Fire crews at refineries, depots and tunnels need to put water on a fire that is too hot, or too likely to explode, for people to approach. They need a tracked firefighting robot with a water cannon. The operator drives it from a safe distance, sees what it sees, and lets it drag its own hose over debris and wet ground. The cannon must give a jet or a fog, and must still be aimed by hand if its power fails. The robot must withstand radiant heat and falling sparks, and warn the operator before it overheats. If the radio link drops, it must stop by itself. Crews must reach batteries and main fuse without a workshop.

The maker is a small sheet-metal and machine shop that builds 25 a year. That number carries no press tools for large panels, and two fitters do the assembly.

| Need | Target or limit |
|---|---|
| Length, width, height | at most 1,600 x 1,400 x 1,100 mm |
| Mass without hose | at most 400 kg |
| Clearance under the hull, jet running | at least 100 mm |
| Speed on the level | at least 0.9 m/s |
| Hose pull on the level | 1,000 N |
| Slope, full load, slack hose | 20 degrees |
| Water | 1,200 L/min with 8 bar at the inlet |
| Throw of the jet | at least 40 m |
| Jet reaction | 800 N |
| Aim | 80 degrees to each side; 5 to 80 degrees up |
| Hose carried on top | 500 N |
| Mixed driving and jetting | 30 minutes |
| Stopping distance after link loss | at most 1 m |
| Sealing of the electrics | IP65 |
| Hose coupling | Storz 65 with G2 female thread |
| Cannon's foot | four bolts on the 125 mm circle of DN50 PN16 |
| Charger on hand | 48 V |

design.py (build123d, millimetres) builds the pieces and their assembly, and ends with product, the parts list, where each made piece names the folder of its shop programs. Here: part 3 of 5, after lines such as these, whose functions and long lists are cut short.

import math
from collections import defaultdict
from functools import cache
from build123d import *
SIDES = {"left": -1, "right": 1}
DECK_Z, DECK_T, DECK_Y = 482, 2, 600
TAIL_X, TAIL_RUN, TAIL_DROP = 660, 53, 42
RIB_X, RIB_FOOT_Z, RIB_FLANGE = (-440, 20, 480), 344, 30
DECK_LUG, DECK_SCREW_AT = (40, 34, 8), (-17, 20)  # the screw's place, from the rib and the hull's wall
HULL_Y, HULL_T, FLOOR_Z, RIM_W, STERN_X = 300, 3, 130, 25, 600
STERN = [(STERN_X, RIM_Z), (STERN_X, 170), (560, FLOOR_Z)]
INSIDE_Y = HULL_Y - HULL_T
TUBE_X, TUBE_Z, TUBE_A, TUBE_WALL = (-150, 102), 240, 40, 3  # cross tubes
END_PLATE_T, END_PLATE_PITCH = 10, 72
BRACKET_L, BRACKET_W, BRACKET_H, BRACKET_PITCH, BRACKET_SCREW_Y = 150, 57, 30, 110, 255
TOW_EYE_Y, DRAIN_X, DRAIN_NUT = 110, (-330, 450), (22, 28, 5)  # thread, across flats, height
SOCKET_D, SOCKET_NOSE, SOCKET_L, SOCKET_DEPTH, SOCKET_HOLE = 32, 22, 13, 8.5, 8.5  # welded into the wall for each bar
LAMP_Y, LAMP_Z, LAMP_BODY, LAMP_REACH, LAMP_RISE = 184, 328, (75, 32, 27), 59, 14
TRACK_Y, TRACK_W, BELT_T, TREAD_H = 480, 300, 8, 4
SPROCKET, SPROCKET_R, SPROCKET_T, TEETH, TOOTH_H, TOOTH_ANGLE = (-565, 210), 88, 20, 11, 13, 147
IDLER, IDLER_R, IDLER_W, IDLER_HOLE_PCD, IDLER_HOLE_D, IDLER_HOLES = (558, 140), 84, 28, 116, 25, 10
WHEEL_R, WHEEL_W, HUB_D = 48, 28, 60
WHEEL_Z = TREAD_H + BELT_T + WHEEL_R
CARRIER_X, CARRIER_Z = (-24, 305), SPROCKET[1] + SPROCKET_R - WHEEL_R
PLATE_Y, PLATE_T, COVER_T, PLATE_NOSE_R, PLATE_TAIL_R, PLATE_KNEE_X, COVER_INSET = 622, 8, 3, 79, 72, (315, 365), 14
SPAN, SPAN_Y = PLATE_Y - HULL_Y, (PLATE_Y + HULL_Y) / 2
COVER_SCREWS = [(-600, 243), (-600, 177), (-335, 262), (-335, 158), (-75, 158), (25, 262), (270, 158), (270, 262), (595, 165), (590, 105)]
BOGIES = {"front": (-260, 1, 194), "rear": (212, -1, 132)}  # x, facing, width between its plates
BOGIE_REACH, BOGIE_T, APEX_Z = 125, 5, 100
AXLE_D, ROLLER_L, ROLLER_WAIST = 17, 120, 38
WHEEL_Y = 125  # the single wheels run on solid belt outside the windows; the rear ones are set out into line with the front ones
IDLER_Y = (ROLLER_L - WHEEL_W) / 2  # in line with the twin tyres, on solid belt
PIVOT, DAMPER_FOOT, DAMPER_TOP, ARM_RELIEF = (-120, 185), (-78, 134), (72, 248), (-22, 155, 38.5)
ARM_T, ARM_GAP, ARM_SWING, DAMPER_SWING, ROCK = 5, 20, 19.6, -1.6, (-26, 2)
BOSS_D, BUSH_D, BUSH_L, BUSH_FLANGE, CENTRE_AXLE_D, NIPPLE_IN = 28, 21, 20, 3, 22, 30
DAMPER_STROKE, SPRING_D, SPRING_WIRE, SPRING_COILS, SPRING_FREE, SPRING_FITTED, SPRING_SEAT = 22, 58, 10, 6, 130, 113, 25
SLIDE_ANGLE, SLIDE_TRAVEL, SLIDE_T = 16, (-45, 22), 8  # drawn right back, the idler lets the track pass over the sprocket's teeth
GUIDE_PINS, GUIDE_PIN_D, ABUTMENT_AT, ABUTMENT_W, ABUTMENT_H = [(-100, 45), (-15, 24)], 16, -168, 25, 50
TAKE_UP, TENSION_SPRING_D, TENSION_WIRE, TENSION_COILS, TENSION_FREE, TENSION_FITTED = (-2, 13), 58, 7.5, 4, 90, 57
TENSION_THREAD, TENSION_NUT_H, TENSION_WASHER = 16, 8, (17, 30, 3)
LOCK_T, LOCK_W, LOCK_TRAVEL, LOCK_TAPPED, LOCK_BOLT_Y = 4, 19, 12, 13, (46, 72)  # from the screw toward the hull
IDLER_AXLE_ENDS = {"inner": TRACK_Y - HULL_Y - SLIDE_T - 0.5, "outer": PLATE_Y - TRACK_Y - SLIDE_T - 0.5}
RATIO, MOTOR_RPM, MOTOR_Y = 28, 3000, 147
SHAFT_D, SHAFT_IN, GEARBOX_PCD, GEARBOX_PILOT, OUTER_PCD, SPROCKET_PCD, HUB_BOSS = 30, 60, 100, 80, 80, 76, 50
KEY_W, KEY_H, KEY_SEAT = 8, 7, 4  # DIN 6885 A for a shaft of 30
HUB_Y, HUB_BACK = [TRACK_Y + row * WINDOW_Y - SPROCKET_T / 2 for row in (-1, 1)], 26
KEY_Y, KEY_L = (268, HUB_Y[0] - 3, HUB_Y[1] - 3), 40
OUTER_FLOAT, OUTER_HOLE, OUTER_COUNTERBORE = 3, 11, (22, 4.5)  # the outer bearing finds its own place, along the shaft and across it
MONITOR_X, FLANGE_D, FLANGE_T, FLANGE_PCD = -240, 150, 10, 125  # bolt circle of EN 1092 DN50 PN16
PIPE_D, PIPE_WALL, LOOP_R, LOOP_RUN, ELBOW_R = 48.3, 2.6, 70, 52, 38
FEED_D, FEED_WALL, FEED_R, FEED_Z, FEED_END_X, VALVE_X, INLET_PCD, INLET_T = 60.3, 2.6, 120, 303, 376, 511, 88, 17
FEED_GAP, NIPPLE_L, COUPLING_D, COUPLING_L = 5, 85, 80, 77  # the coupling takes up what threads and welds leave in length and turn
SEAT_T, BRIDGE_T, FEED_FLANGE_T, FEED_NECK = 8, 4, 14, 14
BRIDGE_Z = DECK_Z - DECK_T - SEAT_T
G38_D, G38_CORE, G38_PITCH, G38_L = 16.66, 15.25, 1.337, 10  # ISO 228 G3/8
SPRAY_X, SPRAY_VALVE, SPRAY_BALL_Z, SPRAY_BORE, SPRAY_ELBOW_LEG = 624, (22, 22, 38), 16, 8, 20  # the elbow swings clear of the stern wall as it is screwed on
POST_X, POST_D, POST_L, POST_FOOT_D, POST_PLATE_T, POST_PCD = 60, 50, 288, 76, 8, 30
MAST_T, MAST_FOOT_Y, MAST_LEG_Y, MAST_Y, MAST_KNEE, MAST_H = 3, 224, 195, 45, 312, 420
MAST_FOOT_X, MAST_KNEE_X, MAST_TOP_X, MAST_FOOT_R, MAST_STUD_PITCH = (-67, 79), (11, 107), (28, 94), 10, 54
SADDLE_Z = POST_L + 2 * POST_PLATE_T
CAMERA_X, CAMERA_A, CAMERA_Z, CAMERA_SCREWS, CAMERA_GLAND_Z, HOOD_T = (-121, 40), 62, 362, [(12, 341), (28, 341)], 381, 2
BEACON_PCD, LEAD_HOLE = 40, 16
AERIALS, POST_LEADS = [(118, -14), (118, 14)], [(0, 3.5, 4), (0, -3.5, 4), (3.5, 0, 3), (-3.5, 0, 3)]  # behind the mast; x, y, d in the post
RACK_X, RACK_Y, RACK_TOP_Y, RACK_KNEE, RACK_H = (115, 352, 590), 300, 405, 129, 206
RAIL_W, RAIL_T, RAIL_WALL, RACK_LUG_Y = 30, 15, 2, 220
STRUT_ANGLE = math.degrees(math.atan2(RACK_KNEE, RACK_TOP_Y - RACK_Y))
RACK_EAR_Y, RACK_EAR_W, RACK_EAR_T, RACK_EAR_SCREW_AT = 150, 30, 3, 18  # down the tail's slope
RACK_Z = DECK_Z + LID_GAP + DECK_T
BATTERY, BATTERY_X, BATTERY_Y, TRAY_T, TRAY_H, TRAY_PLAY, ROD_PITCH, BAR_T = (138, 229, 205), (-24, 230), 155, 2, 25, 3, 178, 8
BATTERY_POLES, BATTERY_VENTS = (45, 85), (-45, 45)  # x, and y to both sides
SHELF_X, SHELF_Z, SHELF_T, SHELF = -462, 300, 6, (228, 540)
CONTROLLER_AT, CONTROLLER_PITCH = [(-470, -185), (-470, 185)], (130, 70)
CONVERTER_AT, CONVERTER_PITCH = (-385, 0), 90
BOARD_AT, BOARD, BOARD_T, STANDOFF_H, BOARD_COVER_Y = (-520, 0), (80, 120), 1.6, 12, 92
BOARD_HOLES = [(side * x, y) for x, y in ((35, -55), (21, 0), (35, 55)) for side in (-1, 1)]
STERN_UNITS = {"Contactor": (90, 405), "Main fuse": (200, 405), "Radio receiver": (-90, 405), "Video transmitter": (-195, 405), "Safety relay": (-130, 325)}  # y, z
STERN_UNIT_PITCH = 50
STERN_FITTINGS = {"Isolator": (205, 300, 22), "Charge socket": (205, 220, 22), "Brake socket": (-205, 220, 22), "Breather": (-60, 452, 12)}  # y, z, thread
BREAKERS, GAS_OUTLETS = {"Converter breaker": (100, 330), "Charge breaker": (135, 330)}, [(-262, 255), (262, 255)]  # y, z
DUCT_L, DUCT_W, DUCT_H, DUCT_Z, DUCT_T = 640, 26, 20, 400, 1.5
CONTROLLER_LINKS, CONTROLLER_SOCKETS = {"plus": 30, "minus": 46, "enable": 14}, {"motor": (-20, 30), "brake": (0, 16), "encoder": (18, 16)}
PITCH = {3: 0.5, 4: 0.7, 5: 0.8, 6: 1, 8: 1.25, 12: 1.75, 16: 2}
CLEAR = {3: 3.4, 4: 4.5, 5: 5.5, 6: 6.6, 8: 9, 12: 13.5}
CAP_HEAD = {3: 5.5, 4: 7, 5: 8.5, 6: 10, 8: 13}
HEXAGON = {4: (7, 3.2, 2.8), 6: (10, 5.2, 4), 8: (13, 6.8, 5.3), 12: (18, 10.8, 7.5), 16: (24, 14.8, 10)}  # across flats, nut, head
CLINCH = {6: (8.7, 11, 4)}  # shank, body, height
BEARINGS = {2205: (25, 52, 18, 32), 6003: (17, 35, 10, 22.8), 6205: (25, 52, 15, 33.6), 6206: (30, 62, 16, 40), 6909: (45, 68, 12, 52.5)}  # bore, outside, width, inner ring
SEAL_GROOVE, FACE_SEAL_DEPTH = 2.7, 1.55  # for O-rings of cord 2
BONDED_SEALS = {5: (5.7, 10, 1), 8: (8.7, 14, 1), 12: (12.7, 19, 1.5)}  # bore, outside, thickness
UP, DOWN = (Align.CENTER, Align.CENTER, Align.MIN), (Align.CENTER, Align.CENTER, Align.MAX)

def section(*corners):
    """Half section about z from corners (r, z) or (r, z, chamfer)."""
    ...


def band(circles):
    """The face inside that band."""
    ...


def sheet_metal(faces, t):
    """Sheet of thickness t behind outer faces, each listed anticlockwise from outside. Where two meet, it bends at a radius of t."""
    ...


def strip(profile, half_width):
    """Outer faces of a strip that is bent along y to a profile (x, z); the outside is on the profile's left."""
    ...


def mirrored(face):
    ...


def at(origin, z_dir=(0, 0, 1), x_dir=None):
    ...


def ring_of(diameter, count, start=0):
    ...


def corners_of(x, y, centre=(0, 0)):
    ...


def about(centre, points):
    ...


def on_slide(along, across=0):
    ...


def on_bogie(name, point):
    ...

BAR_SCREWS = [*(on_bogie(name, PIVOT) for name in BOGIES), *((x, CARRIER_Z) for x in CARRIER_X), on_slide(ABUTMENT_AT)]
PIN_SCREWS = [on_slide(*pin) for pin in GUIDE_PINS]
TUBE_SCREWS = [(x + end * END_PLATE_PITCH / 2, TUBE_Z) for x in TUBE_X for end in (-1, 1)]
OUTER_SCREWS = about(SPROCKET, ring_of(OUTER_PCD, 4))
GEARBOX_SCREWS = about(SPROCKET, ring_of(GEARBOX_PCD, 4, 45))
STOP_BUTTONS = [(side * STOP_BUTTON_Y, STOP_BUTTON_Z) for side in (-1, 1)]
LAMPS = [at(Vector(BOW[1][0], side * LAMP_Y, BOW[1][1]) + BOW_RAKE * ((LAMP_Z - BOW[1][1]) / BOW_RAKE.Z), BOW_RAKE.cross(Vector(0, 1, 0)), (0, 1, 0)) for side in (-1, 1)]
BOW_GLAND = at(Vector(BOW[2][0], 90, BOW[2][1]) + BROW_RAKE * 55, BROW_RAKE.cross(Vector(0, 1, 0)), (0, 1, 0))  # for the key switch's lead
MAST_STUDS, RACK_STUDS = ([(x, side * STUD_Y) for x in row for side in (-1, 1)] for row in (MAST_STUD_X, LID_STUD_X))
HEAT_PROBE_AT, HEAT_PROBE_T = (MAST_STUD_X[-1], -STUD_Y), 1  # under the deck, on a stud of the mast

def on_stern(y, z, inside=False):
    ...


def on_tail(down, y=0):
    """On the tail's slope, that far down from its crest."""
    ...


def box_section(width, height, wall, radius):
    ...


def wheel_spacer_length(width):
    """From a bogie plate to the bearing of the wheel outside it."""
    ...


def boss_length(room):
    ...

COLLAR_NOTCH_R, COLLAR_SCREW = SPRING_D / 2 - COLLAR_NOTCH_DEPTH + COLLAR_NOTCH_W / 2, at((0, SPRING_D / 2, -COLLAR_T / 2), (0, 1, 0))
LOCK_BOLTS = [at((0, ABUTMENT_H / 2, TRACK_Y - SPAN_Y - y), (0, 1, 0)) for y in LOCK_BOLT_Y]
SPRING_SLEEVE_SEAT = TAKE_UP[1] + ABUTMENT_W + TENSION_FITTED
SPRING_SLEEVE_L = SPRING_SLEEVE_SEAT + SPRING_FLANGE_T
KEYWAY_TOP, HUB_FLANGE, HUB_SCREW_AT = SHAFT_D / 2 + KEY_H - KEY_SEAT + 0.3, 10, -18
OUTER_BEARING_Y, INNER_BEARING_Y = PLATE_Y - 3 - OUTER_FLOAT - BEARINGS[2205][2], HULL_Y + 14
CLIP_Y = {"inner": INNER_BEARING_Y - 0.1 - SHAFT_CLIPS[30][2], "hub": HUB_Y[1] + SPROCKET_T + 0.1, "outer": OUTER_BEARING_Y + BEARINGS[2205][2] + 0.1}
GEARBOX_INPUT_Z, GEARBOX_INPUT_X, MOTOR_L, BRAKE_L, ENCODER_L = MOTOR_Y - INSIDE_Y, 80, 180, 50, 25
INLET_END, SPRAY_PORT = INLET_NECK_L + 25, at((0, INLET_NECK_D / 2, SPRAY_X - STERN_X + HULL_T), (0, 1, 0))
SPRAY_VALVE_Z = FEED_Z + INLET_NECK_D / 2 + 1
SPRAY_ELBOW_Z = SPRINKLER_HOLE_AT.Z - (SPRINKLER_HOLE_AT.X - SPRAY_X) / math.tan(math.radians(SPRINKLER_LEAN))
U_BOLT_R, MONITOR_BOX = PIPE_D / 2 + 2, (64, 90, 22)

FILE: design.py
@cache
def make_u_bolt():
    """Round the pipe, whose axis is y; its legs run along z."""
    tip = PIPE_D / 2 + MONITOR_BOX[2] + 7
    with BuildPart() as part:
        with BuildLine(Plane.XZ):
            Line((-U_BOLT_R, tip), (-U_BOLT_R, 0))
            ThreePointArc((-U_BOLT_R, 0), (0, -U_BOLT_R), (U_BOLT_R, 0))
            Line((U_BOLT_R, 0), (U_BOLT_R, tip))
        with BuildSketch(Plane((-U_BOLT_R, 0, tip))):
            Circle(2)
        sweep()
    return part.part


# ---------------------------------------------------------------- mast, post and camera


@cache
def make_mast_leg(side):
    """Half of the A that guards the camera and carries the beacon. It stands on z = 0."""
    # A brake cannot fold the narrow head from one strip: two halves, welded under the beacon and ground flush
    levels = [(MAST_FOOT_Y, MAST_T, MAST_FOOT_X), (MAST_LEG_Y, MAST_T, MAST_FOOT_X), (MAST_Y, MAST_KNEE, MAST_KNEE_X), (MAST_Y, MAST_H, MAST_TOP_X), (0, MAST_H, MAST_TOP_X)]
    left = [[(x0[0], -y0, z0), (x0[1], -y0, z0), (x1[1], -y1, z1), (x1[0], -y1, z1)] for (y0, z0, x0), (y1, z1, x1) in zip(levels, levels[1:])]
    with BuildPart() as part:
        add(sheet_metal(left if side < 0 else [mirrored(face) for face in left], MAST_T))
        fillet(part.edges().filter_by(Axis.Z).group_by(lambda e: round(side * e.center().Y))[-1], MAST_FOOT_R)
        with BuildSketch(Plane.XZ):
            for k in range(3):
                with Locations((POST_X + 2, MAST_KNEE + 34 + 22 * k)):
                    SlotOverall(36 - 6 * k, 6)
        extrude(amount=MAST_Y, both=True, mode=Mode.SUBTRACT)
        with Locations(*MAST_STUDS):
            Hole(6 / 2, MAST_T)
        with Locations((POST_X, 0, MAST_H)):
            Hole(12 / 2, MAST_T)
            with GridLocations(0, BEACON_PCD, 1, 2):
                Hole(CLEAR[5] / 2, MAST_T)
    return part.part


@cache
def make_beacon_base():
    with BuildPart() as part:
        revolve(section((0, 0), (42, 0), (45, 4), (45, 10), (38, 20), (0, 20)), Axis.Z)
        with GridLocations(0, BEACON_PCD, 1, 2):
            Hole(5 / 2, 12)
    return part.part


@cache
def make_beacon_lens():
    with BuildPart() as part:
        Cylinder(36, 51, align=UP)
        fillet(part.edges().sort_by(Axis.Z)[-1], 4)
        Cylinder(33, 48, align=UP, mode=Mode.SUBTRACT)
    return part.part


@cache
def make_post():
    with BuildPart() as part:
        Cylinder(POST_D / 2, POST_L, align=UP)
        Hole(POST_D / 2 - 2)
    return part.part


@cache
def make_post_plate(d):
    """Foot or cap of the post; the leads pass through its middle."""
    with BuildPart() as part:
        Cylinder(d / 2, POST_PLATE_T, align=UP)
        Hole(LEAD_HOLE / 2)
        with Locations(*ring_of(POST_PCD, 4, 45)):
            Hole(6 / 2)
    return part.part


@cache
def make_cable_bush():
    with BuildPart() as part:
        revolve(section((6.5, -16), (LEAD_HOLE / 2, -16, 0.5), (LEAD_HOLE / 2, 0), (9.5, 0), (9.5, 1.5, 0.5), (6.5, 1.5, 1)), Axis.Z)
    return part.part


@cache
def make_cable_seal():
    """Shuts the top of the post round its four leads."""
    with BuildPart() as part:
        revolve(section((0, -11), (LEAD_HOLE / 2 + 0.75, -11, 1.5), (LEAD_HOLE / 2 + 0.75, 0), (10, 0), (10, 1.5, 0.5), (0, 1.5)), Axis.Z)
        for x, y, d in POST_LEADS:
            with Locations((x, y)):
                Hole(d / 2)
    return part.part


HOOD_Y = CAMERA_A / 2 + HOOD_T


@cache
def make_camera_saddle():
    """Its tail carries the aerials, upright and clear of the deck."""
    y, front, rear, top = HOOD_Y + MAST_T, 0, POST_X + 30, CAMERA_SCREWS[0][1] + 10
    cheek = [(front, -y, SADDLE_Z), (rear, -y, SADDLE_Z), (rear, -y, SADDLE_Z + 22), (40, -y, top), (front, -y, top)]
    with BuildPart() as part:
        add(sheet_metal([[(front, -y, SADDLE_Z), (front, y, SADDLE_Z), (rear, y, SADDLE_Z), (rear, -y, SADDLE_Z)], cheek, mirrored(cheek)], MAST_T))
        with BuildSketch(Plane.XY.offset(SADDLE_Z)) as tail:
            with Locations((rear, 0)):
                Rectangle(AERIALS[1][0] + 13 - rear, 2 * (AERIALS[1][1] + 13), align=(Align.MIN, Align.CENTER))
            fillet(tail.vertices().group_by(Axis.X)[-1], 13)
            with Locations(*AERIALS):
                Circle(12.5 / 2, mode=Mode.SUBTRACT)
        extrude(amount=MAST_T)
        with Locations((POST_X, 0, SADDLE_Z)):
            Hole((LEAD_HOLE + 1) / 2, MAST_T)
            with Locations(*ring_of(POST_PCD, 4, 45)):
                Hole(CLEAR[6] / 2, MAST_T)
        with Locations(*[at((x, 0, z), (0, 1, 0)) for x, z in CAMERA_SCREWS]):
            Hole(CLEAR[4] / 2, y)
    return part.part


@cache
def make_camera_hood():
    """A heat shield over the camera, cut back under its peak."""
    front, rear, top, bottom, bevel = CAMERA_X[0] - 2, CAMERA_X[1], CAMERA_Z + HOOD_Y, CAMERA_Z - CAMERA_A / 2, 15
    eave = top - bevel
    cheek = [(front, eave), (front, eave - 9), (front + 14, eave - 20), (front + 46, eave - 24), (front + 46, bottom), (rear, bottom), (rear, eave)]
    cheek = [(x, -HOOD_Y, z) for x, z in cheek]
    slope = [(front, -HOOD_Y, eave), (rear, -HOOD_Y, eave), (rear, bevel - HOOD_Y, top), (front, bevel - HOOD_Y, top)]
    with BuildPart() as part:
        add(sheet_metal([[slope[3], slope[2], *mirrored([slope[3], slope[2]])], slope, mirrored(slope), cheek, mirrored(cheek)], HOOD_T))
        with BuildSketch(Plane.XY.offset(top)):
            with Locations((-44, 0)):
                SlotOverall(40, 8)
        extrude(amount=-HOOD_T, mode=Mode.SUBTRACT)
        with BuildSketch(Plane.XZ):
            with Locations((-10, CAMERA_Z - 6)):
                SlotOverall(42, 5)
            with Locations(*CAMERA_SCREWS):
                Circle(CLEAR[4] / 2)
        extrude(amount=HOOD_Y, both=True, mode=Mode.SUBTRACT)
    return part.part


@cache
def make_camera():
    with BuildPart() as part:
        with BuildSketch(Plane.YZ.offset(CAMERA_X[0])) as face:
            with Locations((0, CAMERA_Z)):
                Rectangle(CAMERA_A, CAMERA_A - 0.6)
            chamfer(face.vertices().group_by(Axis.Y)[-1], 15)
            fillet(face.vertices().group_by(Axis.Y)[0], 5)
        extrude(amount=CAMERA_X[1] - CAMERA_X[0])
        with Locations(at((CAMERA_X[0], 0, CAMERA_Z), (-1, 0, 0))):
            Hole(18, 4)
        with Locations(*[at((x, side * CAMERA_A / 2, z), (0, side, 0)) for x, z in CAMERA_SCREWS for side in (-1, 1)]):
            Hole(4 / 2, 10)
    return part.part


@cache
def make_camera_gland():
    with BuildPart() as part:
        revolve(section((2, 0), (7, 0), (7, 13), (4.5, 16), (2, 16)), Axis.Z)
        add(make_nut(4, 19, 4))
        with Locations((0, 0, 6)):
            add(make_nut(4, 17, 6))
    return part.part


@cache
def make_camera_lens():
    with BuildPart() as part:
        Cylinder(18, 3.5, align=UP)
    return part.part


# ---------------------------------------------------------------- hose rack

RACK_L = RACK_X[2] - RACK_X[0] + RAIL_W
KNEE_MITRE = (90 - STRUT_ANGLE) / 2


def mitred(length, start, end):
    """Flat tube along z from 0 to length, its wide faces toward x; the ends are cut at those angles about y."""
    with BuildPart() as part:
        extrude(Pos(0, 0, -RAIL_W) * box_section(RAIL_T, RAIL_W, RAIL_WALL, 3), amount=length + 2 * RAIL_W)
        split(bisect_by=Plane((0, 0, 0), z_dir=(-math.tan(math.radians(start)), 0, 1)), keep=Keep.TOP)
        split(bisect_by=Plane((0, 0, length), z_dir=(-math.tan(math.radians(end)), 0, 1)), keep=Keep.BOTTOM)
    return part.part


def strut_axis():
    """Foot and knee (y, z) of a strut's centre line. The foot lies on the side rail, 2 inside its outer edge."""
    foot = (RACK_Y - 2 - RAIL_T / 2 / math.sin(math.radians(STRUT_ANGLE)), RAIL_T)
    run = RACK_TOP_Y - RAIL_T / 2 - foot[0]
    return foot, (foot[0] + run, RAIL_T + run * math.tan(math.radians(STRUT_ANGLE)))


RACK_CUTS = {  # length on the axis, mitre at each end
    "Rack cross rail": (2 * (RACK_Y - RAIL_W), 0, 0),
    "Rack side rail": (RACK_L, 0, 0),
    "Rack strut": (math.dist(*strut_axis()), 90 - STRUT_ANGLE, KNEE_MITRE),
    "Rack post": (RACK_H - RAIL_W - strut_axis()[1][1], -KNEE_MITRE, 0),
}


@cache
def make_rack_tube(name):
    with BuildPart() as part:
        add(mitred(*RACK_CUTS[name]))
    return part.part


@cache
def make_rack_top_rail():
    """Along z, on edge, with both ends cut back at 45 degrees toward +y."""
    with BuildPart() as part:
        extrude(box_section(RAIL_T, RAIL_W, RAIL_WALL, 3), amount=RACK_L / 2, both=True)
        for end in (-1, 1):
            split(bisect_by=Plane((0, 0, end * (RACK_L - RAIL_W) / 2), z_dir=(0, 1, end)), keep=Keep.BOTTOM)
    return part.part


@cache
def make_rack_cap(length, width):
    with BuildPart() as part:
        with BuildSketch():
            RectangleRounded(width, length, 3)
        extrude(amount=RAIL_WALL)
    return part.part


@cache
def make_rack_lug():
    """For a strap over the hose."""
    with BuildPart() as part:
        with BuildSketch() as sketch:
            Rectangle(13, 36, align=(Align.MIN, Align.CENTER))
            fillet(sketch.vertices().group_by(Axis.X)[-1], 4)
            with Locations((6, 0)):
                SlotOverall(26, 4, rotation=90, mode=Mode.SUBTRACT)
        extrude(amount=4)
    return part.part


@cache
def make_rack_ear():
    """On the back of the rear rail. Its screw draws the lid down and forward, into its hooks."""
    x, end = RACK_X[2] + RAIL_W / 2, on_tail(RACK_EAR_SCREW_AT + 11).position
    knee = DECK_Z + (TAIL_X - TAIL_RUN - x) * TAIL_DROP / TAIL_RUN
    with BuildPart() as part:
        add(sheet_metal(strip([(end.X, end.Z), (x, knee), (x, RACK_Z + RAIL_T)], RACK_EAR_W / 2), RACK_EAR_T))
        with Locations(on_tail(RACK_EAR_SCREW_AT)):
            Hole(7.5 / 2, RACK_EAR_T)
    return part.part


# ---------------------------------------------------------------- electrics

SHELF_SCREWS = {
    "controller": [spot for centre in CONTROLLER_AT for spot in corners_of(*CONTROLLER_PITCH, centre)],
    "converter": about(CONVERTER_AT, ring_of(CONVERTER_PITCH, 2, 90)),
    "cover": about(BOARD_AT, ring_of(2 * BOARD_COVER_Y, 2, 90)),
}


@cache
def make_shelf():
    """Carries the electrics above any water in the hull, and spreads their heat."""
    with BuildPart() as part:
        with BuildSketch():
            with Locations((SHELF_X, 0)):
                RectangleRounded(*SHELF, 10)
            with Locations(*corners_of(BRACKET_PITCH, 2 * BRACKET_SCREW_Y, (SHELF_X, 0))):
                Circle(8 / 2, mode=Mode.SUBTRACT)
            with Locations(*[spot for spots in SHELF_SCREWS.values() for spot in spots]):
                Circle(5 / 2, mode=Mode.SUBTRACT)
            with Locations(*about(BOARD_AT, BOARD_HOLES)):
                Circle(4.2 / 2, mode=Mode.SUBTRACT)
        extrude(amount=SHELF_T)
    return part.part


@cache
def make_control_board():
    with BuildPart() as part:
        with BuildSketch():
            RectangleRounded(*BOARD, 3)
            with Locations(*BOARD_HOLES):
                Circle(3.2 / 2, mode=Mode.SUBTRACT)
        extrude(amount=BOARD_T)
    return part.part


@cache
def make_board_cover():
    """Keeps drips off the board; the leads leave by its open ends."""
    foot, wall, high = BOARD_COVER_Y + 9, BOARD_COVER_Y - 13, 48
    half = [(-foot, DECK_T), (-wall, DECK_T), (-wall, high)]
    with BuildPart() as part:
        add(sheet_metal(strip([*half, *[(-x, z) for x, z in reversed(half)]], BOARD[0] / 2 + 10), DECK_T))
        with GridLocations(2 * BOARD_COVER_Y, 0, 2, 1):
            Hole(CLEAR[5] / 2, DECK_T)
    return part.part


@cache
def make_motor_controller():
    x, y = CONTROLLER_PITCH
    with BuildPart() as part:
        Box(x + 16, y + 20, 5, align=UP)
        Box(x - 14, y + 20, 42, align=UP)
        with Locations((0, 0, 42)), GridLocations(0, 12, 1, 7):
            Box(x - 14, 3, 8, align=UP)
        with Locations(*[(link, 0, 12) for link in CONTROLLER_LINKS.values()]):
            Cylinder(6.5, y + 36, rotation=(90, 0, 0))
        with Locations(*[(0, end * across, z) for across, z in CONTROLLER_SOCKETS.values() for end in (-1, 1)]):
            Cylinder(6.5, x + 2, rotation=(0, 90, 0))
        with Locations(*corners_of(x, y)):
            Hole(CLEAR[5] / 2)
    return part.part


@cache
def make_converter():
    with BuildPart() as part:
        Box(56, CONVERTER_PITCH + 16, 5, align=UP)
        Box(56, CONVERTER_PITCH - 14, 32, align=UP)
        with GridLocations(0, CONVERTER_PITCH, 1, 2):
            Hole(CLEAR[5] / 2)
    return part.part


@cache
def make_stern_unit(width, height, depth, studs):
    """A sealed unit that is screwed to the stern wall, with that many terminal studs on its face."""
    with BuildPart() as part:
        Box(width, height, depth, align=UP)
        fillet(part.edges().filter_by(Axis.Z), 6)
        with GridLocations(STERN_UNIT_PITCH, 0, 2, 1):
            Hole(5 / 2, 12)
        if studs:
            with Locations((0, 0, depth)), GridLocations(40, 0, studs, 1):
                Cylinder(4, 14, align=UP)
    return part.part


@cache
def make_battery():
    """Its cells breathe into one channel in the lid, with a nipple at each end."""
    with BuildPart() as part:
        Box(*BATTERY, align=UP)
        fillet(part.edges().filter_by(Axis.Z) + part.edges().group_by(Axis.Z)[0], 5)
        for (x, y), r in ((BATTERY_POLES, 8), (BATTERY_VENTS, 3)):
            with Locations((x, -y, BATTERY[2]), (x, y, BATTERY[2])):
                Cylinder(r, 8, align=UP)
    return part.part


@cache
def make_lamp():
    """LED work lamp on a hollow M12 stem; z is the beam, x its width."""
    width, height, depth = LAMP_BODY
    with BuildPart() as part:
        with Locations((0, -LAMP_RISE, LAMP_REACH)):
            Box(*LAMP_BODY, align=DOWN)
            fillet(part.edges().filter_by(Axis.Z), 4)
            Box(width - 7, height - 7, 2, align=DOWN, mode=Mode.SUBTRACT)
            with GridLocations(21, 0, 3, 1):
                Cone(4, 9.5, 9, align=DOWN, mode=Mode.SUBTRACT)
        with Locations(at((0, -LAMP_RISE - height / 2, LAMP_REACH - depth / 2), (0, -1, 0), (1, 0, 0))), GridLocations(18, 0, 2, 1):
            Cylinder(4, 2, align=UP)
        revolve(section((3, -14), (6, -14), (6, 0), (11, 0), (11, LAMP_REACH - depth + 8, 3), (0, LAMP_REACH - depth + 8), (0, 19), (3, 19)), Axis.Z)
    return part.part


@cache
def make_lamp_lens():
    with BuildPart() as part:
        Box(LAMP_BODY[0] - 7, LAMP_BODY[1] - 7, 2, align=DOWN)
    return part.part


@cache
def make_panel_part(thread, behind, *head):
    """A part that is fixed by one hole: its thread below z = 0, and above it the corners (r, z) of its head."""
    with BuildPart() as part:
        revolve(section((0, -behind), (thread / 2, -behind), (thread / 2, 0), *head), Axis.Z)
    return part.part


@cache
def make_panel_socket():
    with BuildPart() as part:
        add(make_panel_part(22, 30, (17, 0), (17, 4), (14, 4), (14, 22, 2), (0, 22)))
    return part.part


@cache
def make_breaker():
    """Its body stands inside the stern wall, its button outside."""
    with BuildPart() as part:
        add(make_panel_part(12, 16, (11, 0), (11, 35, 1), (0, 35)))
    return part.part


@cache
def make_key_switch():
    with BuildPart() as part:
        add(make_panel_part(19, 20, (11, 0), (11, 5, 1), (0, 5)))
        with Locations((18, 0, 3)):
            Cylinder(10, 5, align=UP)
        with Locations((0, 0, 5)):
            Box(3, 9, 8, mode=Mode.SUBTRACT)
    return part.part


@cache
def make_heat_probe():
    """A ring lug, with the thermistor in its barrel along x."""
    with BuildPart() as part:
        with BuildSketch():
            add(band([(0, 0, 6), (10, 0, 3)]))
            Circle(CLEAR[6] / 2, mode=Mode.SUBTRACT)
        extrude(amount=HEAT_PROBE_T)
        with Locations((16, 0)):
            Box(14, 5, 5, align=UP)
    return part.part


@cache
def make_gland():
    with BuildPart() as part:
        revolve(section((4, -8), (8, -8), (8, 0), (7.6, 0), (7.6, 5.5), (10.6, 5.5), (10.6, 25, 3), (4, 25)), Axis.Z)
        add(make_nut(16, 19, 3.5, 8))
    return part.part


# ---------------------------------------------------------------- standard parts


def shank(d, length):
    return [(0, -length), (d / 2, -length, d / 12)]


def socket(across, top, depth):
    with BuildPart() as key:
        with BuildSketch(Plane.XY.offset(top)):
            RegularPolygon(across / 2, 6, major_radius=False)
        extrude(amount=-depth)
    return key.part


@cache
def make_cap_screw(d, length):
    with BuildPart() as part:
        revolve(section(*shank(d, length), (d / 2, 0), (CAP_HEAD[d] / 2, 0), (CAP_HEAD[d] / 2, d, d / 10), (0, d)), Axis.Z)
        add(socket(0.8 * d, d, 0.55 * d), mode=Mode.SUBTRACT)
    return part.part


@cache
def make_sunk_screw(d, length):
    with BuildPart() as part:
        revolve(section(*shank(d, length), (d / 2, -0.62 * d), (1.12 * d, 0), (0, 0)), Axis.Z)
        add(socket(0.63 * d, 0, 0.44 * d), mode=Mode.SUBTRACT)
    return part.part


@cache
def make_button_screw(d, length):
    r = 1.9 * d / 2 if d < 6 else 1.75 * d / 2
    with BuildPart() as part:
        revolve(section(*shank(d, length), (d / 2, 0), (r, 0), (r, 0.08 * d), (0.88 * r, 0.25 * d), (0.65 * r, 0.43 * d), (0.42 * r, 0.55 * d), (0, 0.55 * d)), Axis.Z)
        add(socket(0.6 * d, 0.55 * d, 0.33 * d), mode=Mode.SUBTRACT)
    return part.part


@cache
def make_flanged_screw(d, length):
    with BuildPart() as part:
        add(make_button_screw(d, length))
        Cylinder(2.22 * d / 2, 0.18 * d, align=UP)
    return part.part


@cache
def make_shoulder_screw(d, length, thread_d, thread_l):
    """ISO 7379; the ground shoulder is f9."""
    with BuildPart() as part:
        revolve(section(*shank(thread_d, length + thread_l), (thread_d / 2, -length), (d / 2 - 0.015, -length, 0.3), (d / 2 - 0.015, 0), (0.8 * d, 0), (0.8 * d, 0.7 * d, 0.6), (0, 0.7 * d)), Axis.Z)
        add(socket(d / 2, 0.7 * d, 0.42 * d), mode=Mode.SUBTRACT)
    return part.part


@cache
def make_set_screw(d, length):
    with BuildPart() as part:
        revolve(section(*shank(d, length), (d / 2, 0), (0, 0)), Axis.Z)
        add(socket(d / 2, 0, 0.4 * d), mode=Mode.SUBTRACT)
    return part.part


@cache
def make_nut(d, across=None, height=None, bore=None):
    with BuildPart() as part:
        with BuildSketch():
            RegularPolygon((across or HEXAGON[d][0]) / 2, 6, major_radius=False)
            Circle((bore or d) / 2, mode=Mode.SUBTRACT)
        extrude(amount=height or HEXAGON[d][1])
    return part.part


@cache
def make_lock_nut(d):
    across, height, _ = HEXAGON[d]
    with BuildPart() as part:
        add(make_nut(d))
        revolve(section((d / 2, height), (0.47 * across, height), (0.4 * across, height + max(0.3 * d, 1.8)), (d / 2, height + max(0.3 * d, 1.8))), Axis.Z)
    return part.part


@cache
def make_hex_bolt(d, length):
    across, _, head = HEXAGON[d]
    with BuildPart() as part:
        with BuildSketch():
            RegularPolygon(across / 2, 6, major_radius=False)
        extrude(amount=head)
        revolve(section(*shank(d, length), (d / 2, 0), (0, 0)), Axis.Z)
    return part.part


@cache
def make_ring(bore, outside, height):
    """Washers, flat seals and standoffs."""
    with BuildPart() as part:
        Cylinder(outside / 2, height, align=UP)
        Hole(bore / 2)
    return part.part


@cache
def make_circlip(bore, outside, height):
    with BuildPart() as part:
        revolve(section((bore / 2, 0), (outside / 2, 0), (outside / 2, height), (bore / 2, height)), Axis.Z, 325)
    return part.part


@cache
def make_bearing_ring(number, outer):
    bore, outside, width, ring = BEARINGS[number]
    with BuildPart() as part:
        seat, gap = (outside / 2, ring / 2 + 0.2) if outer else (bore / 2, ring / 2)
        revolve(section((seat, 0, 0.3), (gap, 0), (gap, width), (seat, width, 0.3)), Axis.Z)
    return part.part


@cache
def make_o_ring(bore):
    with BuildPart() as part:
        Torus(bore / 2 + 1, 1)
    return part.part


@cache
def make_rod(d, length, down=False):
    with BuildPart() as part:
        Cylinder(d / 2, length, align=DOWN if down else UP)
    return part.part


@cache
def make_dowel(d, length):
    with BuildPart() as part:
        revolve(section((0, 0), (d / 2, 0, d / 10), (d / 2, length, d / 10), (0, length)), Axis.Z)
    return part.part


@cache
def make_clinch_nut(d):
    shank_d, body, height = CLINCH[d]
    with BuildPart() as part:
        revolve(section((d / 2, -0.9), (shank_d / 2, -0.9), (shank_d / 2, 0), (body / 2, 0), (body / 2, height), (d / 2, height)), Axis.Z)
    return part.part


# ---------------------------------------------------------------- where the copies stand, in the order of assembly

places, bodies = defaultdict(list), {"hull": []}
joins, joints, stops, loops, couples, springs, drives, rollers = [], [], [], [], [], [], [], []
X, Y, Z, FLIP = Vector(1, 0, 0), Vector(0, 1, 0), Vector(0, 0, 1), Rot(180, 0, 0)


def point(frame, *local):
    return (frame * Pos(*local)).position


def heading(frame, *local):
    return point(frame, *local) - frame.position


def copy_of(name, frame, body="hull"):
    places[name].append(frame)
    bodies.setdefault(body, []).append(f"{name}-{len(places[name])}")
    return bodies[body][-1]


class Bench:
    """A run of assembly steps: the whole robot, or a group that is built aside."""

    def __init__(self, name=None):
        self.name, self.steps = name, []

    def step(self, copies, way, travel, **more):
        if isinstance(way, list):
            more["path"] = way
        elif way is not None and self.steps:
            more.update({"from": way.normalized(), "travel": travel})
        self.steps.append({"put": copies, **more})

    def fit(self, name, frame, travel=0, way=None, body="hull", to=(), **more):
        """Adds a copy, or one at each of several frames. It comes along its own z unless a way is given, and is joined as "to" says."""
        frames = frame if isinstance(frame, list) else [frame]
        copies = [copy_of(name, f, body) for f in frames]
        self.step(copies, heading(frames[0], 0, 0, 1) if way is None else way, travel, **more)
        joins.extend([copy, other, how] for copy in copies for other, how in to)
        return copies if isinstance(frame, list) else copies[0]

    def sealed(self, name, d, frames, travel=0, way=None):
        """Screws that pass the hull's skin, each on a bonded seal."""
        self.fit(f"Bonded seal M{d}", frames, travel, way)
        self.fit(name, [frame * Pos(0, 0, BONDED_SEALS[d][2]) for frame in frames], travel, way)

    def face_seal(self, joint, face, travel):
        """Lays a joint's O-ring in the groove behind that face, whose z points into the piece."""
        self.fit(f"{joint} O-ring", face * Pos(0, 0, FACE_SEAL_DEPTH / 2), travel, heading(face, 0, 0, -1))

    def unit(self, parts, travel, way):
        """Adds the parts (name, frame, body) of one bought unit together."""
        copies = [copy_of(*part) for part in parts]
        self.step(copies, way, travel)
        return copies

    def bearing(self, number, frame, way, inner, outer, seat=None, travel=30, journal=None):
        """Its outer ring is pressed into the seat, its inner ring onto the journal, where those are given."""
        rings = self.unit([(f"Bearing {number} inner ring", frame, inner), (f"Bearing {number} outer ring", frame, outer)], travel, way)
        joins.extend([ring, other, "press"] for ring, other in zip(rings, (journal, seat)) if other)
        return rings

    def take(self, group, way, travel=0):
        self.steps.append({"group": group.name, "steps": group.steps})
        first = not any("put" in step for step in self.steps)
        self.step(["@" + group.name], None if first else way, travel)


def hinge(name, on, moves, frame, way=(0, 0, 1), **more):
    joints.append({"name": name, "type": "hinge", "on": on, "moves": moves, "at": frame.position, "axis": heading(frame, *way), **more})


def across(side, spot, y, spin=0):
    """A frame at (x, z), that far out on that side, with z pointing outward."""
    return at((spot[0], side * y, spot[1]), (0, side, 0), (math.cos(math.radians(spin)), 0, math.sin(math.radians(spin))))


def axle_frame(spot, y):
    """A frame whose z points to the left, so that a positive turn rolls forward."""
    return at((spot[0], y, spot[1]), (0, -1, 0), (1, 0, 0))


def between_plates(frame):
    """Midway between hull and side plate, on that frame's axis, with z pointing outward."""
    return across(math.copysign(1, frame.position.Y), (frame.position.X, frame.position.Z), SPAN_Y)


def on_deck(spot, rise=0):
    return Pos(*spot, DECK_Z + rise)


def under_deck(spot, drop=DECK_T):
    return Pos(*spot, DECK_Z - drop) * FLIP


# Screws without a lock nut, threaded rings and bushes and the gearmotors' noses are set with medium thread lock.
# Threads that open into the hull or the waterway take thread sealant.
robot = Bench()

# The hull is welded (MIG) and then coated.
tub = robot.fit("Hull tub", Pos())
walls = {side: robot.fit(f"Hull side {hand}", Pos(0, side * HULL_Y, 0), 40, Y * side, to=[(tub, "weld")]) for hand, side in SIDES.items()}
tubes = [robot.fit("Cross tube", axle_frame((x, TUBE_Z), 0), 1000, to=[(wall, "weld") for wall in walls.values()]) for x in TUBE_X]
stations, ribs = {}, {side: [Pos(x, side * HULL_Y, 0) * Rot(0, 0, 90 - 90 * side) for x in RIB_X] for side in walls}
for hand, side in SIDES.items():
    for (name, (x, facing, _)), tube, tube_x in zip(BOGIES.items(), tubes, TUBE_X):
        stations[side, name] = Pos(x, side * TRACK_Y, 0) * Rot(0, 0, 90 - 90 * facing)
        for end in (-1, 1):
            robot.fit("Damper lug", stations[side, name] * Pos(0, end * (ARM_GAP + ARM_T) / 2, 0), 30, X * -facing, to=[(tube, "weld")])
        robot.fit("End plate", across(side, (tube_x, TUBE_Z), PLATE_Y - END_PLATE_T), 20, to=[(tube, "weld")])
    for x, z in ((SHELF_X, SHELF_Z), (MONITOR_X, BRIDGE_Z - BRIDGE_T)):
        frame = Pos(x, side * INSIDE_Y, z) * Rot(0, 0, -90 * side)
        bench = Bench(f"{hand} bracket at {x}")
        bracket = bench.fit("Wall bracket", frame)
        bench.fit("Clinch nut", [frame * Pos(INSIDE_Y - BRACKET_SCREW_Y, end * BRACKET_PITCH / 2, -HULL_T) * FLIP for end in (-1, 1)], 40, to=[(bracket, "press")])
        robot.take(bench, [Y * -side * 40, Z * 220])
        joins.append([bracket, walls[side], "weld"])
    robot.fit("Cable duct", Pos(0, side * (INSIDE_Y - DUCT_W / 2), DUCT_Z) * Rot(0, 0, -90 * side), way=[Y * -side * 60, Z * 100], to=[(walls[side], "weld")])
    robot.fit("Deck lug", [rib * Pos(DECK_SCREW_AT[0], 0, RIB_FOOT_Z) for rib in ribs[side]], 20, Y * side, to=[(walls[side], "weld")])
    robot.fit("Bar socket", [across(side, spot, HULL_Y) * FLIP for spot in BAR_SCREWS], way=[Y * -side * 90, Z * 360], to=[(walls[side], "weld")])
    robot.fit("Tow eye", Pos(STERN_X, side * TOW_EYE_Y, STERN[1][1]), 20, X, to=[(tub, "weld")])
cells = [Pos(x, side * BATTERY_Y, FLOOR_Z + HULL_T) * Rot(0, 0, 180 * row) for row, x in enumerate(BATTERY_X) for side in (-1, 1)]
rod_frames, trays = [cell * Pos(end * ROD_PITCH / 2, 0, 0) for cell in cells for end in (-1, 1)], []
for k, cell in enumerate(cells):
    bench = Bench(f"tray {k + 1}")
    trays.append(bench.fit("Battery tray", cell))
    bench.fit("Clinch nut", [frame * Pos(0, 0, TRAY_H) * FLIP for frame in rod_frames[2 * k : 2 * k + 2]], 30, to=[(trays[k], "press")])
    robot.take(bench, [Z * 40, Y * (-cell.position.Y / 4), Z * 340])
    joins.append([trays[k], tub, "weld"])
for x in DRAIN_X:
    robot.fit("Drain nut", Pos(x, 0, FLOOR_Z + HULL_T), 360, to=[(tub, "weld")])
    robot.fit("Drain valve", Pos(x, 0, FLOOR_Z) * FLIP, 25)


def twin_roller(name, frame, carrier, axle, spacer):
    """Two tyres, bonded to a spool that runs on a fixed axle."""
    bench, width, out = Bench(name), BEARINGS[6003][2], heading(frame, 0, 0, 1)
    hub = bench.fit("Roller hub", frame, body=name)
    for end in (-1, 1):
        bench.fit("Tyre", frame * Pos(0, 0, end * (ROLLER_L - WHEEL_W) / 2), 35, out * end, name, [(hub, "glue")])
    bench.bearing(6003, frame * Pos(0, 0, -ROLLER_L / 2), -out, carrier, name, hub)
    bench.fit("Distance tube", frame * Pos(0, 0, width - ROLLER_L / 2), 120, body=carrier)
    bench.bearing(6003, frame * Pos(0, 0, ROLLER_L / 2 - width), out, carrier, name, hub)
    with_axle(bench, frame, carrier, axle, spacer)
    hinge(name, carrier, name, frame)
    rollers.append(name)
    return bench


def with_axle(bench, frame, body, axle, spacer):
    """Threads the axle through, and a spacer onto each end; those of a carrier roller differ in length."""
    bench.fit(axle, between_plates(frame) if body == "hull" else frame, SPAN, body=body)
    for end in (frame, frame * FLIP):
        bench.fit(spacer.format("Outer" if heading(end, 0, 0, 1).Y * frame.position.Y > 0 else "Inner"), end * Pos(0, 0, ROLLER_L / 2), 160, body=body)


def swing_arm(name, station, rocker, width):
    """Two cheeks and a core, TIG welded to each other and to two bosses; the bushes go in afterwards."""
    bench, frame = Bench(name), lambda spot: station * axle_frame(spot, 0)
    outward = Y * math.copysign(1, station.position.Y)
    bosses = {SPAN: (at(between_plates(frame(PIVOT)).position, outward, -Z), "Pivot boss"), ROLLER_L: (at(frame((0, APEX_Z)).position, outward, heading(station, -1, 0, 0)), "Apex boss")}
    cheeks = [copy_of("Arm plate", station * Pos(0, end * (ARM_GAP + ARM_T) / 2, 0), name) for end in (-1, 1)]
    bench.step(cheeks, None, 0)
    core = bench.fit("Arm core", station, 170, -Z, name, [(cheek, "weld") for cheek in cheeks])
    made = {room: bench.fit(piece, spot, SPAN, body=name, to=[(plate, "weld") for plate in (*cheeks, core)]) for room, (spot, piece) in bosses.items()}
    for room, (spot, _) in bosses.items():
        for turn in (Pos(), FLIP):
            bench.fit("Arm bush", spot * turn * Pos(0, 0, boss_length(room) / 2), 30, body=name, to=[(made[room], "press")])
        bench.fit("Grease nipple", spot * at((BOSS_D / 2, 0, boss_length(room) / 2 - NIPPLE_IN), X), 10, body=name)
    with_axle(bench, frame((0, APEX_Z)), rocker, *width)
    hinge(name, "hull", name, frame(PIVOT), range=[0, ARM_SWING])
    return bench, cheeks


def bogie(hand, which):
    """A rocker with two twin rollers and two outer wheels, on its swing arm."""
    side, width = SIDES[hand], BOGIES[which][2]
    station, rocker, arm = stations[side, which], f"{hand} {which} bogie", f"{hand} {which} arm"
    frame, pieces = lambda spot: station * axle_frame(spot, 0), (f"{which.title()} bogie axle", "Long spacer" if which == "front" else "Short spacer")
    bench, cheeks = swing_arm(arm, station, rocker, pieces)
    hinge(rocker, arm, rocker, frame((0, APEX_Z)), range=list(ROCK), after={arm: ARM_SWING})
    centre = bench.fit(f"{which.title()} centre axle", frame((0, WHEEL_Z)), 200, body=rocker)
    stops.extend({"joint": rocker, "at": end, "between": [centre, cheeks[0]]} for end in ROCK)
    ends, spacer = [(-BOGIE_REACH, WHEEL_Z), (BOGIE_REACH, WHEEL_Z)], wheel_spacer_length(width)
    for turn, face in ((Pos(), -1), (FLIP, 1)):
        out = heading(station, 0, face, 0)
        bench.fit("Bogie plate", station * Pos(0, face * (width + BOGIE_T) / 2, 0), spacer + 32, out, rocker)
        for k, spot in enumerate(ends * (face < 0)):
            bench.take(twin_roller(f"{hand} {which} roller {k + 1}", frame(spot), rocker, *pieces), -out, 30)
        bench.fit("Bogie bolt with thread lock", [frame(spot) * turn * Pos(0, 0, width / 2 + BOGIE_T) for spot in (*ends, (0, APEX_Z))], 30, body=rocker)
        name, hub_at = f"{hand} {which} {'outer' if out.Y * side > 0 else 'inner'} wheel", frame((0, WHEEL_Z)) * turn * Pos(0, 0, WHEEL_Y)
        bench.fit("Wheel spacer" if which == "front" else "Rear wheel spacer", hub_at * Pos(0, 0, -5 - spacer), spacer + 22, body=rocker)
        wheel = Bench(name)
        hub = wheel.fit("Wheel hub", hub_at, body=name)
        wheel.fit("Tyre", hub_at, 35, body=name, to=[(hub, "glue")])
        wheel.bearing(6003, hub_at * Pos(0, 0, -5), -out, rocker, name, hub)
        wheel.fit("Wheel circlip", hub_at * Pos(0, 0, -6.55), 20, -out, name, [(hub, "snap")])
        bench.take(wheel, out, 40)
        bench.fit("Wheel washer", hub_at * Pos(0, 0, 5), 20, body=rocker)
        bench.fit("Bogie bolt with thread lock", hub_at * Pos(0, 0, 9), 30, body=rocker)
        hinge(name, rocker, name, axle_frame((hub_at.position.X, WHEEL_Z), hub_at.position.Y))
        rollers.append(name)
    return bench


def pin_eye(bench, side, eye, body):
    """A shoulder screw through a damper's eye; its nut is tight on the shoulder, so that eye and cheeks bear on the ground shank alone."""
    bolt = across(side, (eye.X, eye.Z), TRACK_Y + ARM_GAP / 2 + ARM_T)
    bench.fit("Damper bolt", bolt, 50, body=body)
    for piece, rise in (("Washer M8", 0), ("Lock nut M8", 1.6)):
        bench.fit(piece, bolt * Pos(0, 0, -ARM_GAP - 2 * ARM_T - rise) * FLIP, 15, body=body)

def damper(arm, hand, which):
    """A coil-over on the arm; its upper eye, which is returned, goes between the cross tube's lugs. Drawn at full length, where the spring's preload carries the robot; its stroke limits the arm."""
    station, name = stations[SIDES[hand], which], f"{hand} {which} damper"
    top, foot = (point(station, x, 0, z) for x, z in (DAMPER_TOP, DAMPER_FOOT))
    down = (foot - top).normalized()
    upper, lower = at(top, down, Y.cross(down)), at(foot, -down, Y.cross(-down))
    bench = Bench(name)
    bench.unit([("Damper body", upper, name), ("Damper rod", lower, name + " rod")], 0, None)
    spring = bench.fit("Suspension spring", upper * Pos(0, 0, SPRING_SEAT), 170, -down, name)
    bench.fit("Spring collar", upper * Pos(0, 0, SPRING_SEAT), 55, -down, name)
    bench.fit("Collar set screw", upper * Pos(0, 0, SPRING_SEAT) * COLLAR_SCREW * Pos(0, 0, 16 + 10 - SPRING_D / 2), 20, body=name)
    arm.take(bench, -down, 60)
    pin_eye(arm, SIDES[hand], foot, f"{hand} {which} arm")
    hinge(name, "hull", name, station * axle_frame(DAMPER_TOP, 0), range=[DAMPER_SWING, 0])
    joints.append({"name": name + " stroke", "type": "slide", "on": name, "moves": name + " rod", "at": foot, "axis": -down, "range": [0, DAMPER_STROKE]})
    loops.append({"between": [name + " rod", f"{hand} {which} arm"], "at": foot, "axis": Y})
    springs.append({"copy": spring, "from": [name, top + down * SPRING_SEAT], "to": [name + " rod", top + down * (SPRING_SEAT + SPRING_FITTED)]})
    return top


def tensioner(hand, pin):
    """Two idler wheels on a sliding axle, which a spring pushes from a bar by way of a screw. The screw is turned until its head stands 13 off the bar, and locked."""
    side, (slide, screw, take_up, lock) = SIDES[hand], (f"{hand} {name}" for name in ("idler slide", "tension screw", "take-up", "screw lock"))
    bench, frame = Bench(f"{hand} tensioner"), Pos(IDLER[0], side * TRACK_Y, IDLER[1]) * Rot(0, SLIDE_ANGLE, 0)
    axle, wheels, plates = bench.fit("Idler axle", frame * Rot(-90 * side, 0, 0), body=slide), [], []
    for face in (-1, 1):
        end = "outer" if face == side else "inner"
        name, out, reach = f"{hand} {end} idler", Y * face, IDLER_AXLE_ENDS[end]
        hub_at, wheel = at((IDLER[0], side * TRACK_Y + face * IDLER_Y, IDLER[1]), out, X), Bench(name)
        hub = wheel.fit("Idler wheel", hub_at, body=name)
        wheel.bearing(6205, hub_at * Pos(0, 0, -7.5), -out, slide, name, hub)
        wheel.fit("Idler circlip", hub_at * Pos(0, 0, -9.6), 20, -out, name, [(hub, "snap")])
        bench.take(wheel, out, 150)
        bench.fit(f"{end.title()} idler spacer", hub_at * Pos(0, 0, 7.5), 130, body=slide)
        plates.append(bench.fit("Slide plate left" if face < 0 else "Slide plate right", frame * Pos(0, face * reach, 0), 20, out, slide))
        bench.fit("Slide screw", at(point(frame, 0, face * (reach + SLIDE_T), 0), out), 30, body=slide)
        hinge(name, slide, name, axle_frame(IDLER, hub_at.position.Y))
        wheels.append((name, hub))
    back, bar, on_bar = heading(frame, 1, 0, 0), Bench(f"{hand} abutment"), frame * Pos(ABUTMENT_AT, 0, 0)
    on_sleeve = lambda z: at(point(on_bar, z - ABUTMENT_W / 2 - TAKE_UP[1], 0, 0), back, heading(frame, 0, 0, 1))
    bar_at, head = at(between_plates(on_bar).position, Y * side, back * side), on_sleeve(0) * FLIP
    abutment = bar.fit("Abutment", bar_at)
    spring = bar.fit("Tension spring", on_sleeve(SPRING_SLEEVE_SEAT - TENSION_FITTED), 20)
    sleeve = bar.fit("Spring sleeve", on_sleeve(0), 110, body=take_up)
    bar.fit("Washer M16", on_sleeve(SPRING_SLEEVE_L), 20, body=take_up)
    bolt = bar.fit("Tension screw", head, 210, body=screw)
    for k in range(2):  # jammed on each other, once
        bar.fit("Tension nut", on_sleeve(SPRING_SLEEVE_L + TENSION_WASHER[2] + TENSION_NUT_H * k), 110, body=screw)
    bench.take(bar, -back, 40)
    tab = bench.fit(f"Screw lock {hand}", on_bar, 50, heading(frame, 0, 0, -1), lock)
    bench.fit("Washer M6", [bar_at * spot * Pos(0, 0, LOCK_T) for spot in LOCK_BOLTS], 20)
    clamps = bench.fit("Lock bolt", [bar_at * spot * Pos(0, 0, LOCK_T + 1.6) for spot in LOCK_BOLTS], 25)
    setting, freed = [end - TAKE_UP[1] for end in SLIDE_TRAVEL], {lock: LOCK_TRAVEL, take_up: TAKE_UP[1]}
    joints.append({"name": lock, "type": "slide", "on": "hull", "moves": lock, "at": point(bar_at * LOCK_BOLTS[0], 0, 0, LOCK_T / 2), "axis": Y * -side, "range": [0, LOCK_TRAVEL], "holds_by": [clamps[0], tab]})
    joints.append({"name": take_up, "type": "slide", "on": "hull", "moves": take_up, "at": head.position, "axis": back, "range": list(TAKE_UP)})
    joints.append({"name": slide, "type": "slide", "on": take_up, "moves": slide, "at": frame.position, "axis": back, "range": setting, "after": freed})
    hinge(screw, take_up, screw, head, range=[run * 360 / PITCH[TENSION_THREAD] for run in setting], holds_by=[bolt, tab], after=freed)
    stops.extend({"joint": lock, "at": end, "between": [tab, clamps[0]]} for end in (0, LOCK_TRAVEL))
    stops.extend({"joint": take_up, "at": end, "between": [copy, abutment]} for end, copy in zip(TAKE_UP, (sleeve, bolt)))
    stops.extend({"joint": slide, "at": end, "between": [plates[side < 0], pin]} for end in setting)
    springs.append({"copy": spring, "from": ["hull", on_sleeve(SPRING_SLEEVE_SEAT - TENSION_FITTED).position], "to": [take_up, on_sleeve(SPRING_SLEEVE_SEAT).position]})
    couples.append({"follows": slide, "drive": screw, "ratio": PITCH[TENSION_THREAD] / 360, "between": [axle, bolt]})
    return bench, wheels


def track_drive(hand):
    """Motor, brake, encoder and gearbox inside the wall; bearing, shaft and two sprockets outside it."""
    side, name, rotor = SIDES[hand], f"{hand} sprocket", f"{hand} motor"
    out, bench = Y * side, Bench(f"{hand} drive unit")
    face, turning = across(side, SPROCKET, INSIDE_Y), lambda y: across(side, SPROCKET, y, TOOTH_ANGLE)
    motor = at((SPROCKET[0] + GEARBOX_INPUT_X, side * MOTOR_Y, SPROCKET[1]), X, Y)
    case, output, pinion = bench.unit([("Gearbox case", face, "hull"), ("Gearbox output", turning(INSIDE_Y), name), ("Gearbox input", motor, rotor)], 0, None)
    stator, shaft, *_ = bench.unit([("Motor stator", motor, "hull"), ("Motor rotor", motor, rotor), ("Motor brake", motor * Pos(0, 0, MOTOR_L), "hull"), ("Motor encoder", motor * Pos(0, 0, MOTOR_L + BRAKE_L), "hull")], 60, X)
    bench.fit("Motor screw", [motor * Pos(x, y, 12) for x, y in corners_of(90, 90)], 30)
    robot.take(bench, [out * -64, X * 46, Z * 360])
    bench, pressed = Bench(f"{hand} drive shaft"), Bench(f"{hand} shaft with bearing")
    housing = bench.fit("Inner housing", across(side, SPROCKET, HULL_Y))
    bench.face_seal("Housing", across(side, SPROCKET, HULL_Y), 10)
    bench.fit("Shaft seal", across(side, SPROCKET, HULL_Y + 4), 35, to=[(housing, "press")])
    spindle = pressed.fit("Drive shaft", turning(0), body=name)
    pressed.bearing(6206, across(side, SPROCKET, INNER_BEARING_Y), -out, name, "hull", housing, 100, spindle)
    pressed.fit("Shaft circlip", turning(CLIP_Y["inner"]), 85, -out, name, [(spindle, "snap")])
    bench.take(pressed, out, 120)
    bench.fit("Housing circlip", across(side, SPROCKET, INNER_BEARING_Y + BEARINGS[6206][2] + 0.1), 300, to=[(housing, "snap")])
    key = lambda on, y: on.fit("Drive key", turning(y) * Pos(SHAFT_D / 2 - KEY_SEAT, 0, 0), 10, heading(turning(y), 1, 0, 0), name)
    key(bench, KEY_Y[0])
    robot.take(bench, out, 80)
    robot.sealed("Gearbox screw", 8, [across(side, spot, HULL_Y + 10) for spot in GEARBOX_SCREWS], 40)
    wheels = []
    for k, y in enumerate(HUB_Y):
        if k:
            robot.fit("Sprocket spacer", turning(HUB_Y[0] + SPROCKET_T), PLATE_Y - HUB_Y[0], body=name)
        key(robot, KEY_Y[k + 1])
        bench = Bench(f"{name} {k + 1}")
        bench.fit("Sprocket hub", turning(y), body=name)
        wheels.append(bench.fit("Sprocket", turning(y), 30, body=name))
        bench.fit("Sprocket screw", [turning(y) * Pos(x, v, SPROCKET_T) for x, v in ring_of(SPROCKET_PCD, 6, 30)], 40, body=name)
        robot.take(bench, out, PLATE_Y + HUB_BACK + 10 - y)
        robot.fit("Hub set screw", turning(y) * at((SHAFT_D / 2 + KEY_H - KEY_SEAT + 8, 0, HUB_SCREW_AT), X), 15, body=name)
    robot.fit("Shaft circlip", turning(CLIP_Y["hub"]), 40, body=name, to=[(spindle, "snap")])
    robot.bearing(2205, across(side, SPROCKET, OUTER_BEARING_Y), out, name, "hull", journal=spindle)
    robot.fit("Journal circlip", turning(CLIP_Y["outer"]), 10, body=name, to=[(spindle, "snap")])
    robot.fit("Outer housing", across(side, SPROCKET, PLATE_Y) * FLIP, 30, out)
    hinge(name, "hull", name, axle_frame(SPROCKET, side * TRACK_Y))
    hinge(rotor, "hull", rotor, motor)
    couples.append({"follows": rotor, "drive": name, "ratio": RATIO, "between": [pinion, output], "unit": True})
    drives.append({"joint": name, "by": [stator, shaft], "rated": 145, "peak": 290, "speed": MOTOR_RPM * 6 / RATIO, "brake": True})
    return wheels


def screw_bar(side, spot):
    robot.sealed("Bar screw", 8, [across(side, spot, HULL_Y - SOCKET_L) * FLIP], way=[Y * -side * 90, Z * 360])


def hang(bench, side, spot):
    """Sets a group's bar into its socket in the hull's wall, and screws it from inside."""
    robot.take(bench, Y * side, SPAN + 20)
    screw_bar(side, spot)


tracks, track_idlers, driven = {}, {}, []
for hand, side in SIDES.items():
    for which in BOGIES:
        bench, pivot = bogie(hand, which), on_bogie(which, PIVOT)
        eye = damper(bench, hand, which)
        robot.take(bench, [heading(stations[side, which], -45, 0, 0), Y * side * (SPAN + 20)])
        robot.fit("Long axle", across(side, pivot, SPAN_Y), SPAN + 20)
        screw_bar(side, pivot)
        pin_eye(robot, side, eye, "hull")
    for k, x in enumerate(CARRIER_X):
        hang(twin_roller(f"{hand} carrier {k + 1}", axle_frame((x, CARRIER_Z), side * TRACK_Y), "hull", "Long axle", "{} carrier spacer"), side, (x, CARRIER_Z))
    pins = robot.fit("Guide pin", [across(side, spot, HULL_Y) for spot in PIN_SCREWS], 20)
    robot.sealed("Pin screw", 8, [across(side, spot, INSIDE_Y) * FLIP for spot in PIN_SCREWS], way=[Y * -side * 90, Z * 360])
    bench, track_idlers[side] = tensioner(hand, pins[0])
    hang(bench, side, on_slide(ABUTMENT_AT))
for hand, side in SIDES.items():
    out, sprockets = Y * side, track_drive(hand)
    tracks[side] = copy_of("Track", Pos(0, side * TRACK_Y, 0))
    robot.step([tracks[side]], None, 0, in_place="wound")  # endless: it is hooked over the sprockets from the side, then over the idlers, drawn back by 45
    for sprocket, (idler, wheel) in zip(sprockets, track_idlers[side][::side]):
        couples.append({"follows": idler, "drive": f"{hand} sprocket", "between": [wheel, sprocket], "belt": tracks[side]})
    driven.append([f"{hand} sprocket", sprockets[0]])
    bench = Bench(f"{hand} side plate")
    bench.fit(f"Side plate {hand}", Pos(0, side * PLATE_Y, 0))
    bench.fit("Guide pin", [across(side, spot, PLATE_Y) * FLIP for spot in PIN_SCREWS], 20)
    bench.fit("Plate screw", [across(side, spot, PLATE_Y + PLATE_T) for spot in PIN_SCREWS], 30)
    robot.take(bench, out, 30)
    robot.fit("Plate screw", [across(side, spot, PLATE_Y + PLATE_T) for spot in BAR_SCREWS + TUBE_SCREWS], 30)
    robot.fit("Housing screw", [across(side, spot, PLATE_Y + PLATE_T - OUTER_COUNTERBORE[1]) for spot in OUTER_SCREWS], 30)
    robot.fit(f"Side cover {hand}", Pos(0, side * (PLATE_Y + PLATE_T), 0), 20, out)
    robot.fit("Cover screw", [across(side, spot, PLATE_Y + PLATE_T + COVER_T) for spot in COVER_SCREWS], 20)

# Nipple and inlet are screwed into the valve with thread sealant. The feed pipe is TIG welded; its coupling is drawn up last, when the flange hangs on the bridge.
stopcock, feed, along = Bench("valve"), Bench("feed pipe"), lambda x: at((x, 0, FEED_Z), X, Y)
valve_at = Pos(VALVE_X, 0, FEED_Z)
valve = stopcock.unit([("Valve body", valve_at, "hull"), ("Valve ball", valve_at, "valve")], 0, None)
nipple = stopcock.fit("Feed nipple", along(FEED_END_X + FEED_GAP), 30, -X)
stopcock.fit("Inlet", along(STERN_X - HULL_T), 30)
stopcock.face_seal("Inlet", along(STERN_X - HULL_T) * FLIP, 50)
robot.take(stopcock, [X * -90, Z * 240])
robot.fit("Inlet screw", [on_stern(y, z) for y, z in about((0, FEED_Z), ring_of(INLET_PCD, 4, 45))], 20)
coupling = robot.fit("Pipe coupling", along(FEED_END_X + FEED_GAP / 2), way=[X * -50, Z * 240], to=[(nipple, "clamp")])
pipe = feed.fit("Feed pipe", Pos())
feed.fit("Feed flange", Pos(MONITOR_X, 0, BRIDGE_Z - BRIDGE_T), 20, to=[(pipe, "weld")])
robot.take(feed, [X * -50, Z * 240])
joins.append([coupling, pipe, "clamp"])
robot.fit("Hose coupling", along(STERN_X - HULL_T + INLET_END - 20), 30)
hinge("valve", "hull", "valve", valve_at, range=[0, 90])
drives.append({"joint": "valve", "by": valve, "rated": 30, "peak": 40, "speed": 10})

# The spray's branch lies ahead of that valve, so it cools the robot whenever the hose is charged; its hand valve shuts it for drills.
on_riser = lambda z: Pos(SPRAY_X, 0, z)
lever_at = at((SPRAY_X, 0, SPRAY_VALVE_Z + SPRAY_BALL_Z), -Y, X)
cock = robot.unit([("Spray valve body", on_riser(SPRAY_VALVE_Z), "hull"), ("Spray valve ball", lever_at, "spray valve")], 20, Z)
robot.fit("Spray riser", on_riser(SPRAY_VALVE_Z + SPRAY_VALVE[2] - G38_L), 20)
robot.fit("Spray elbow", on_riser(SPRAY_ELBOW_Z), 20)
hinge("spray valve", "hull", "spray valve", lever_at, (0, 0, -1), range=[0, 90], holds_by=cock[::-1])
stops.extend({"joint": "spray valve", "at": end, "between": cock[::-1]} for end in (0, 90))

# Electrics
for name, (y, z) in STERN_UNITS.items():
    robot.fit(name, on_stern(y, z, inside=True), way=[X * -100, Z * 170])
    robot.sealed("Unit screw", 5, [on_stern(y + end * STERN_UNIT_PITCH / 2, z) for end in (-1, 1)], 20)
for name, (y, z, d) in STERN_FITTINGS.items():
    robot.fit(name, on_stern(y, z), 60)
    robot.fit(f"Panel nut M{d}", on_stern(y, z, inside=True), 50)
for name, (y, z) in BREAKERS.items():
    robot.fit(name, on_stern(y, z, inside=True), way=[X * -100, Z * 170])
    robot.fit("Panel nut M12", on_stern(y, z), 20)
robot.fit("Gas outlet", [on_stern(y, z) for y, z in GAS_OUTLETS], 30)
robot.fit("Panel nut M12", [on_stern(y, z, inside=True) for y, z in GAS_OUTLETS], 30)
robot.fit("Stop button", [on_stern(y, z) for y, z in STOP_BUTTONS], 60)
for y, z in STOP_BUTTONS:
    robot.fit("Panel nut M22", on_stern(y, z, inside=True), way=[X * -100, Y * (-y / 4), Z * 170])
for frame in LAMPS:
    robot.unit([("Lamp", frame, "hull"), ("Lamp lens", frame * Pos(0, -LAMP_RISE, LAMP_REACH), "hull")], 30, heading(frame, 0, 0, 1))
    robot.fit("Panel nut M12", frame * Pos(0, 0, -HULL_T) * FLIP, way=[heading(frame, 0, 0, -90), Z * 200])
robot.fit("Cable gland", BOW_GLAND, 20)
robot.fit("Panel nut M16", BOW_GLAND * Pos(0, 0, -HULL_T) * FLIP, way=[heading(BOW_GLAND, 0, 0, -90), Z * 150])
electrics, on_shelf = Bench("electrics"), lambda spot, rise=0: Pos(*spot, SHELF_Z + SHELF_T + rise)
shelf = electrics.fit("Shelf", Pos(0, 0, SHELF_Z))
electrics.fit("Standoff", [on_shelf(spot, -SHELF_T) for spot in about(BOARD_AT, BOARD_HOLES)], 15, -Z, to=[(shelf, "press")])
electrics.fit("Control board", on_shelf(BOARD_AT, STANDOFF_H - SHELF_T), 20)
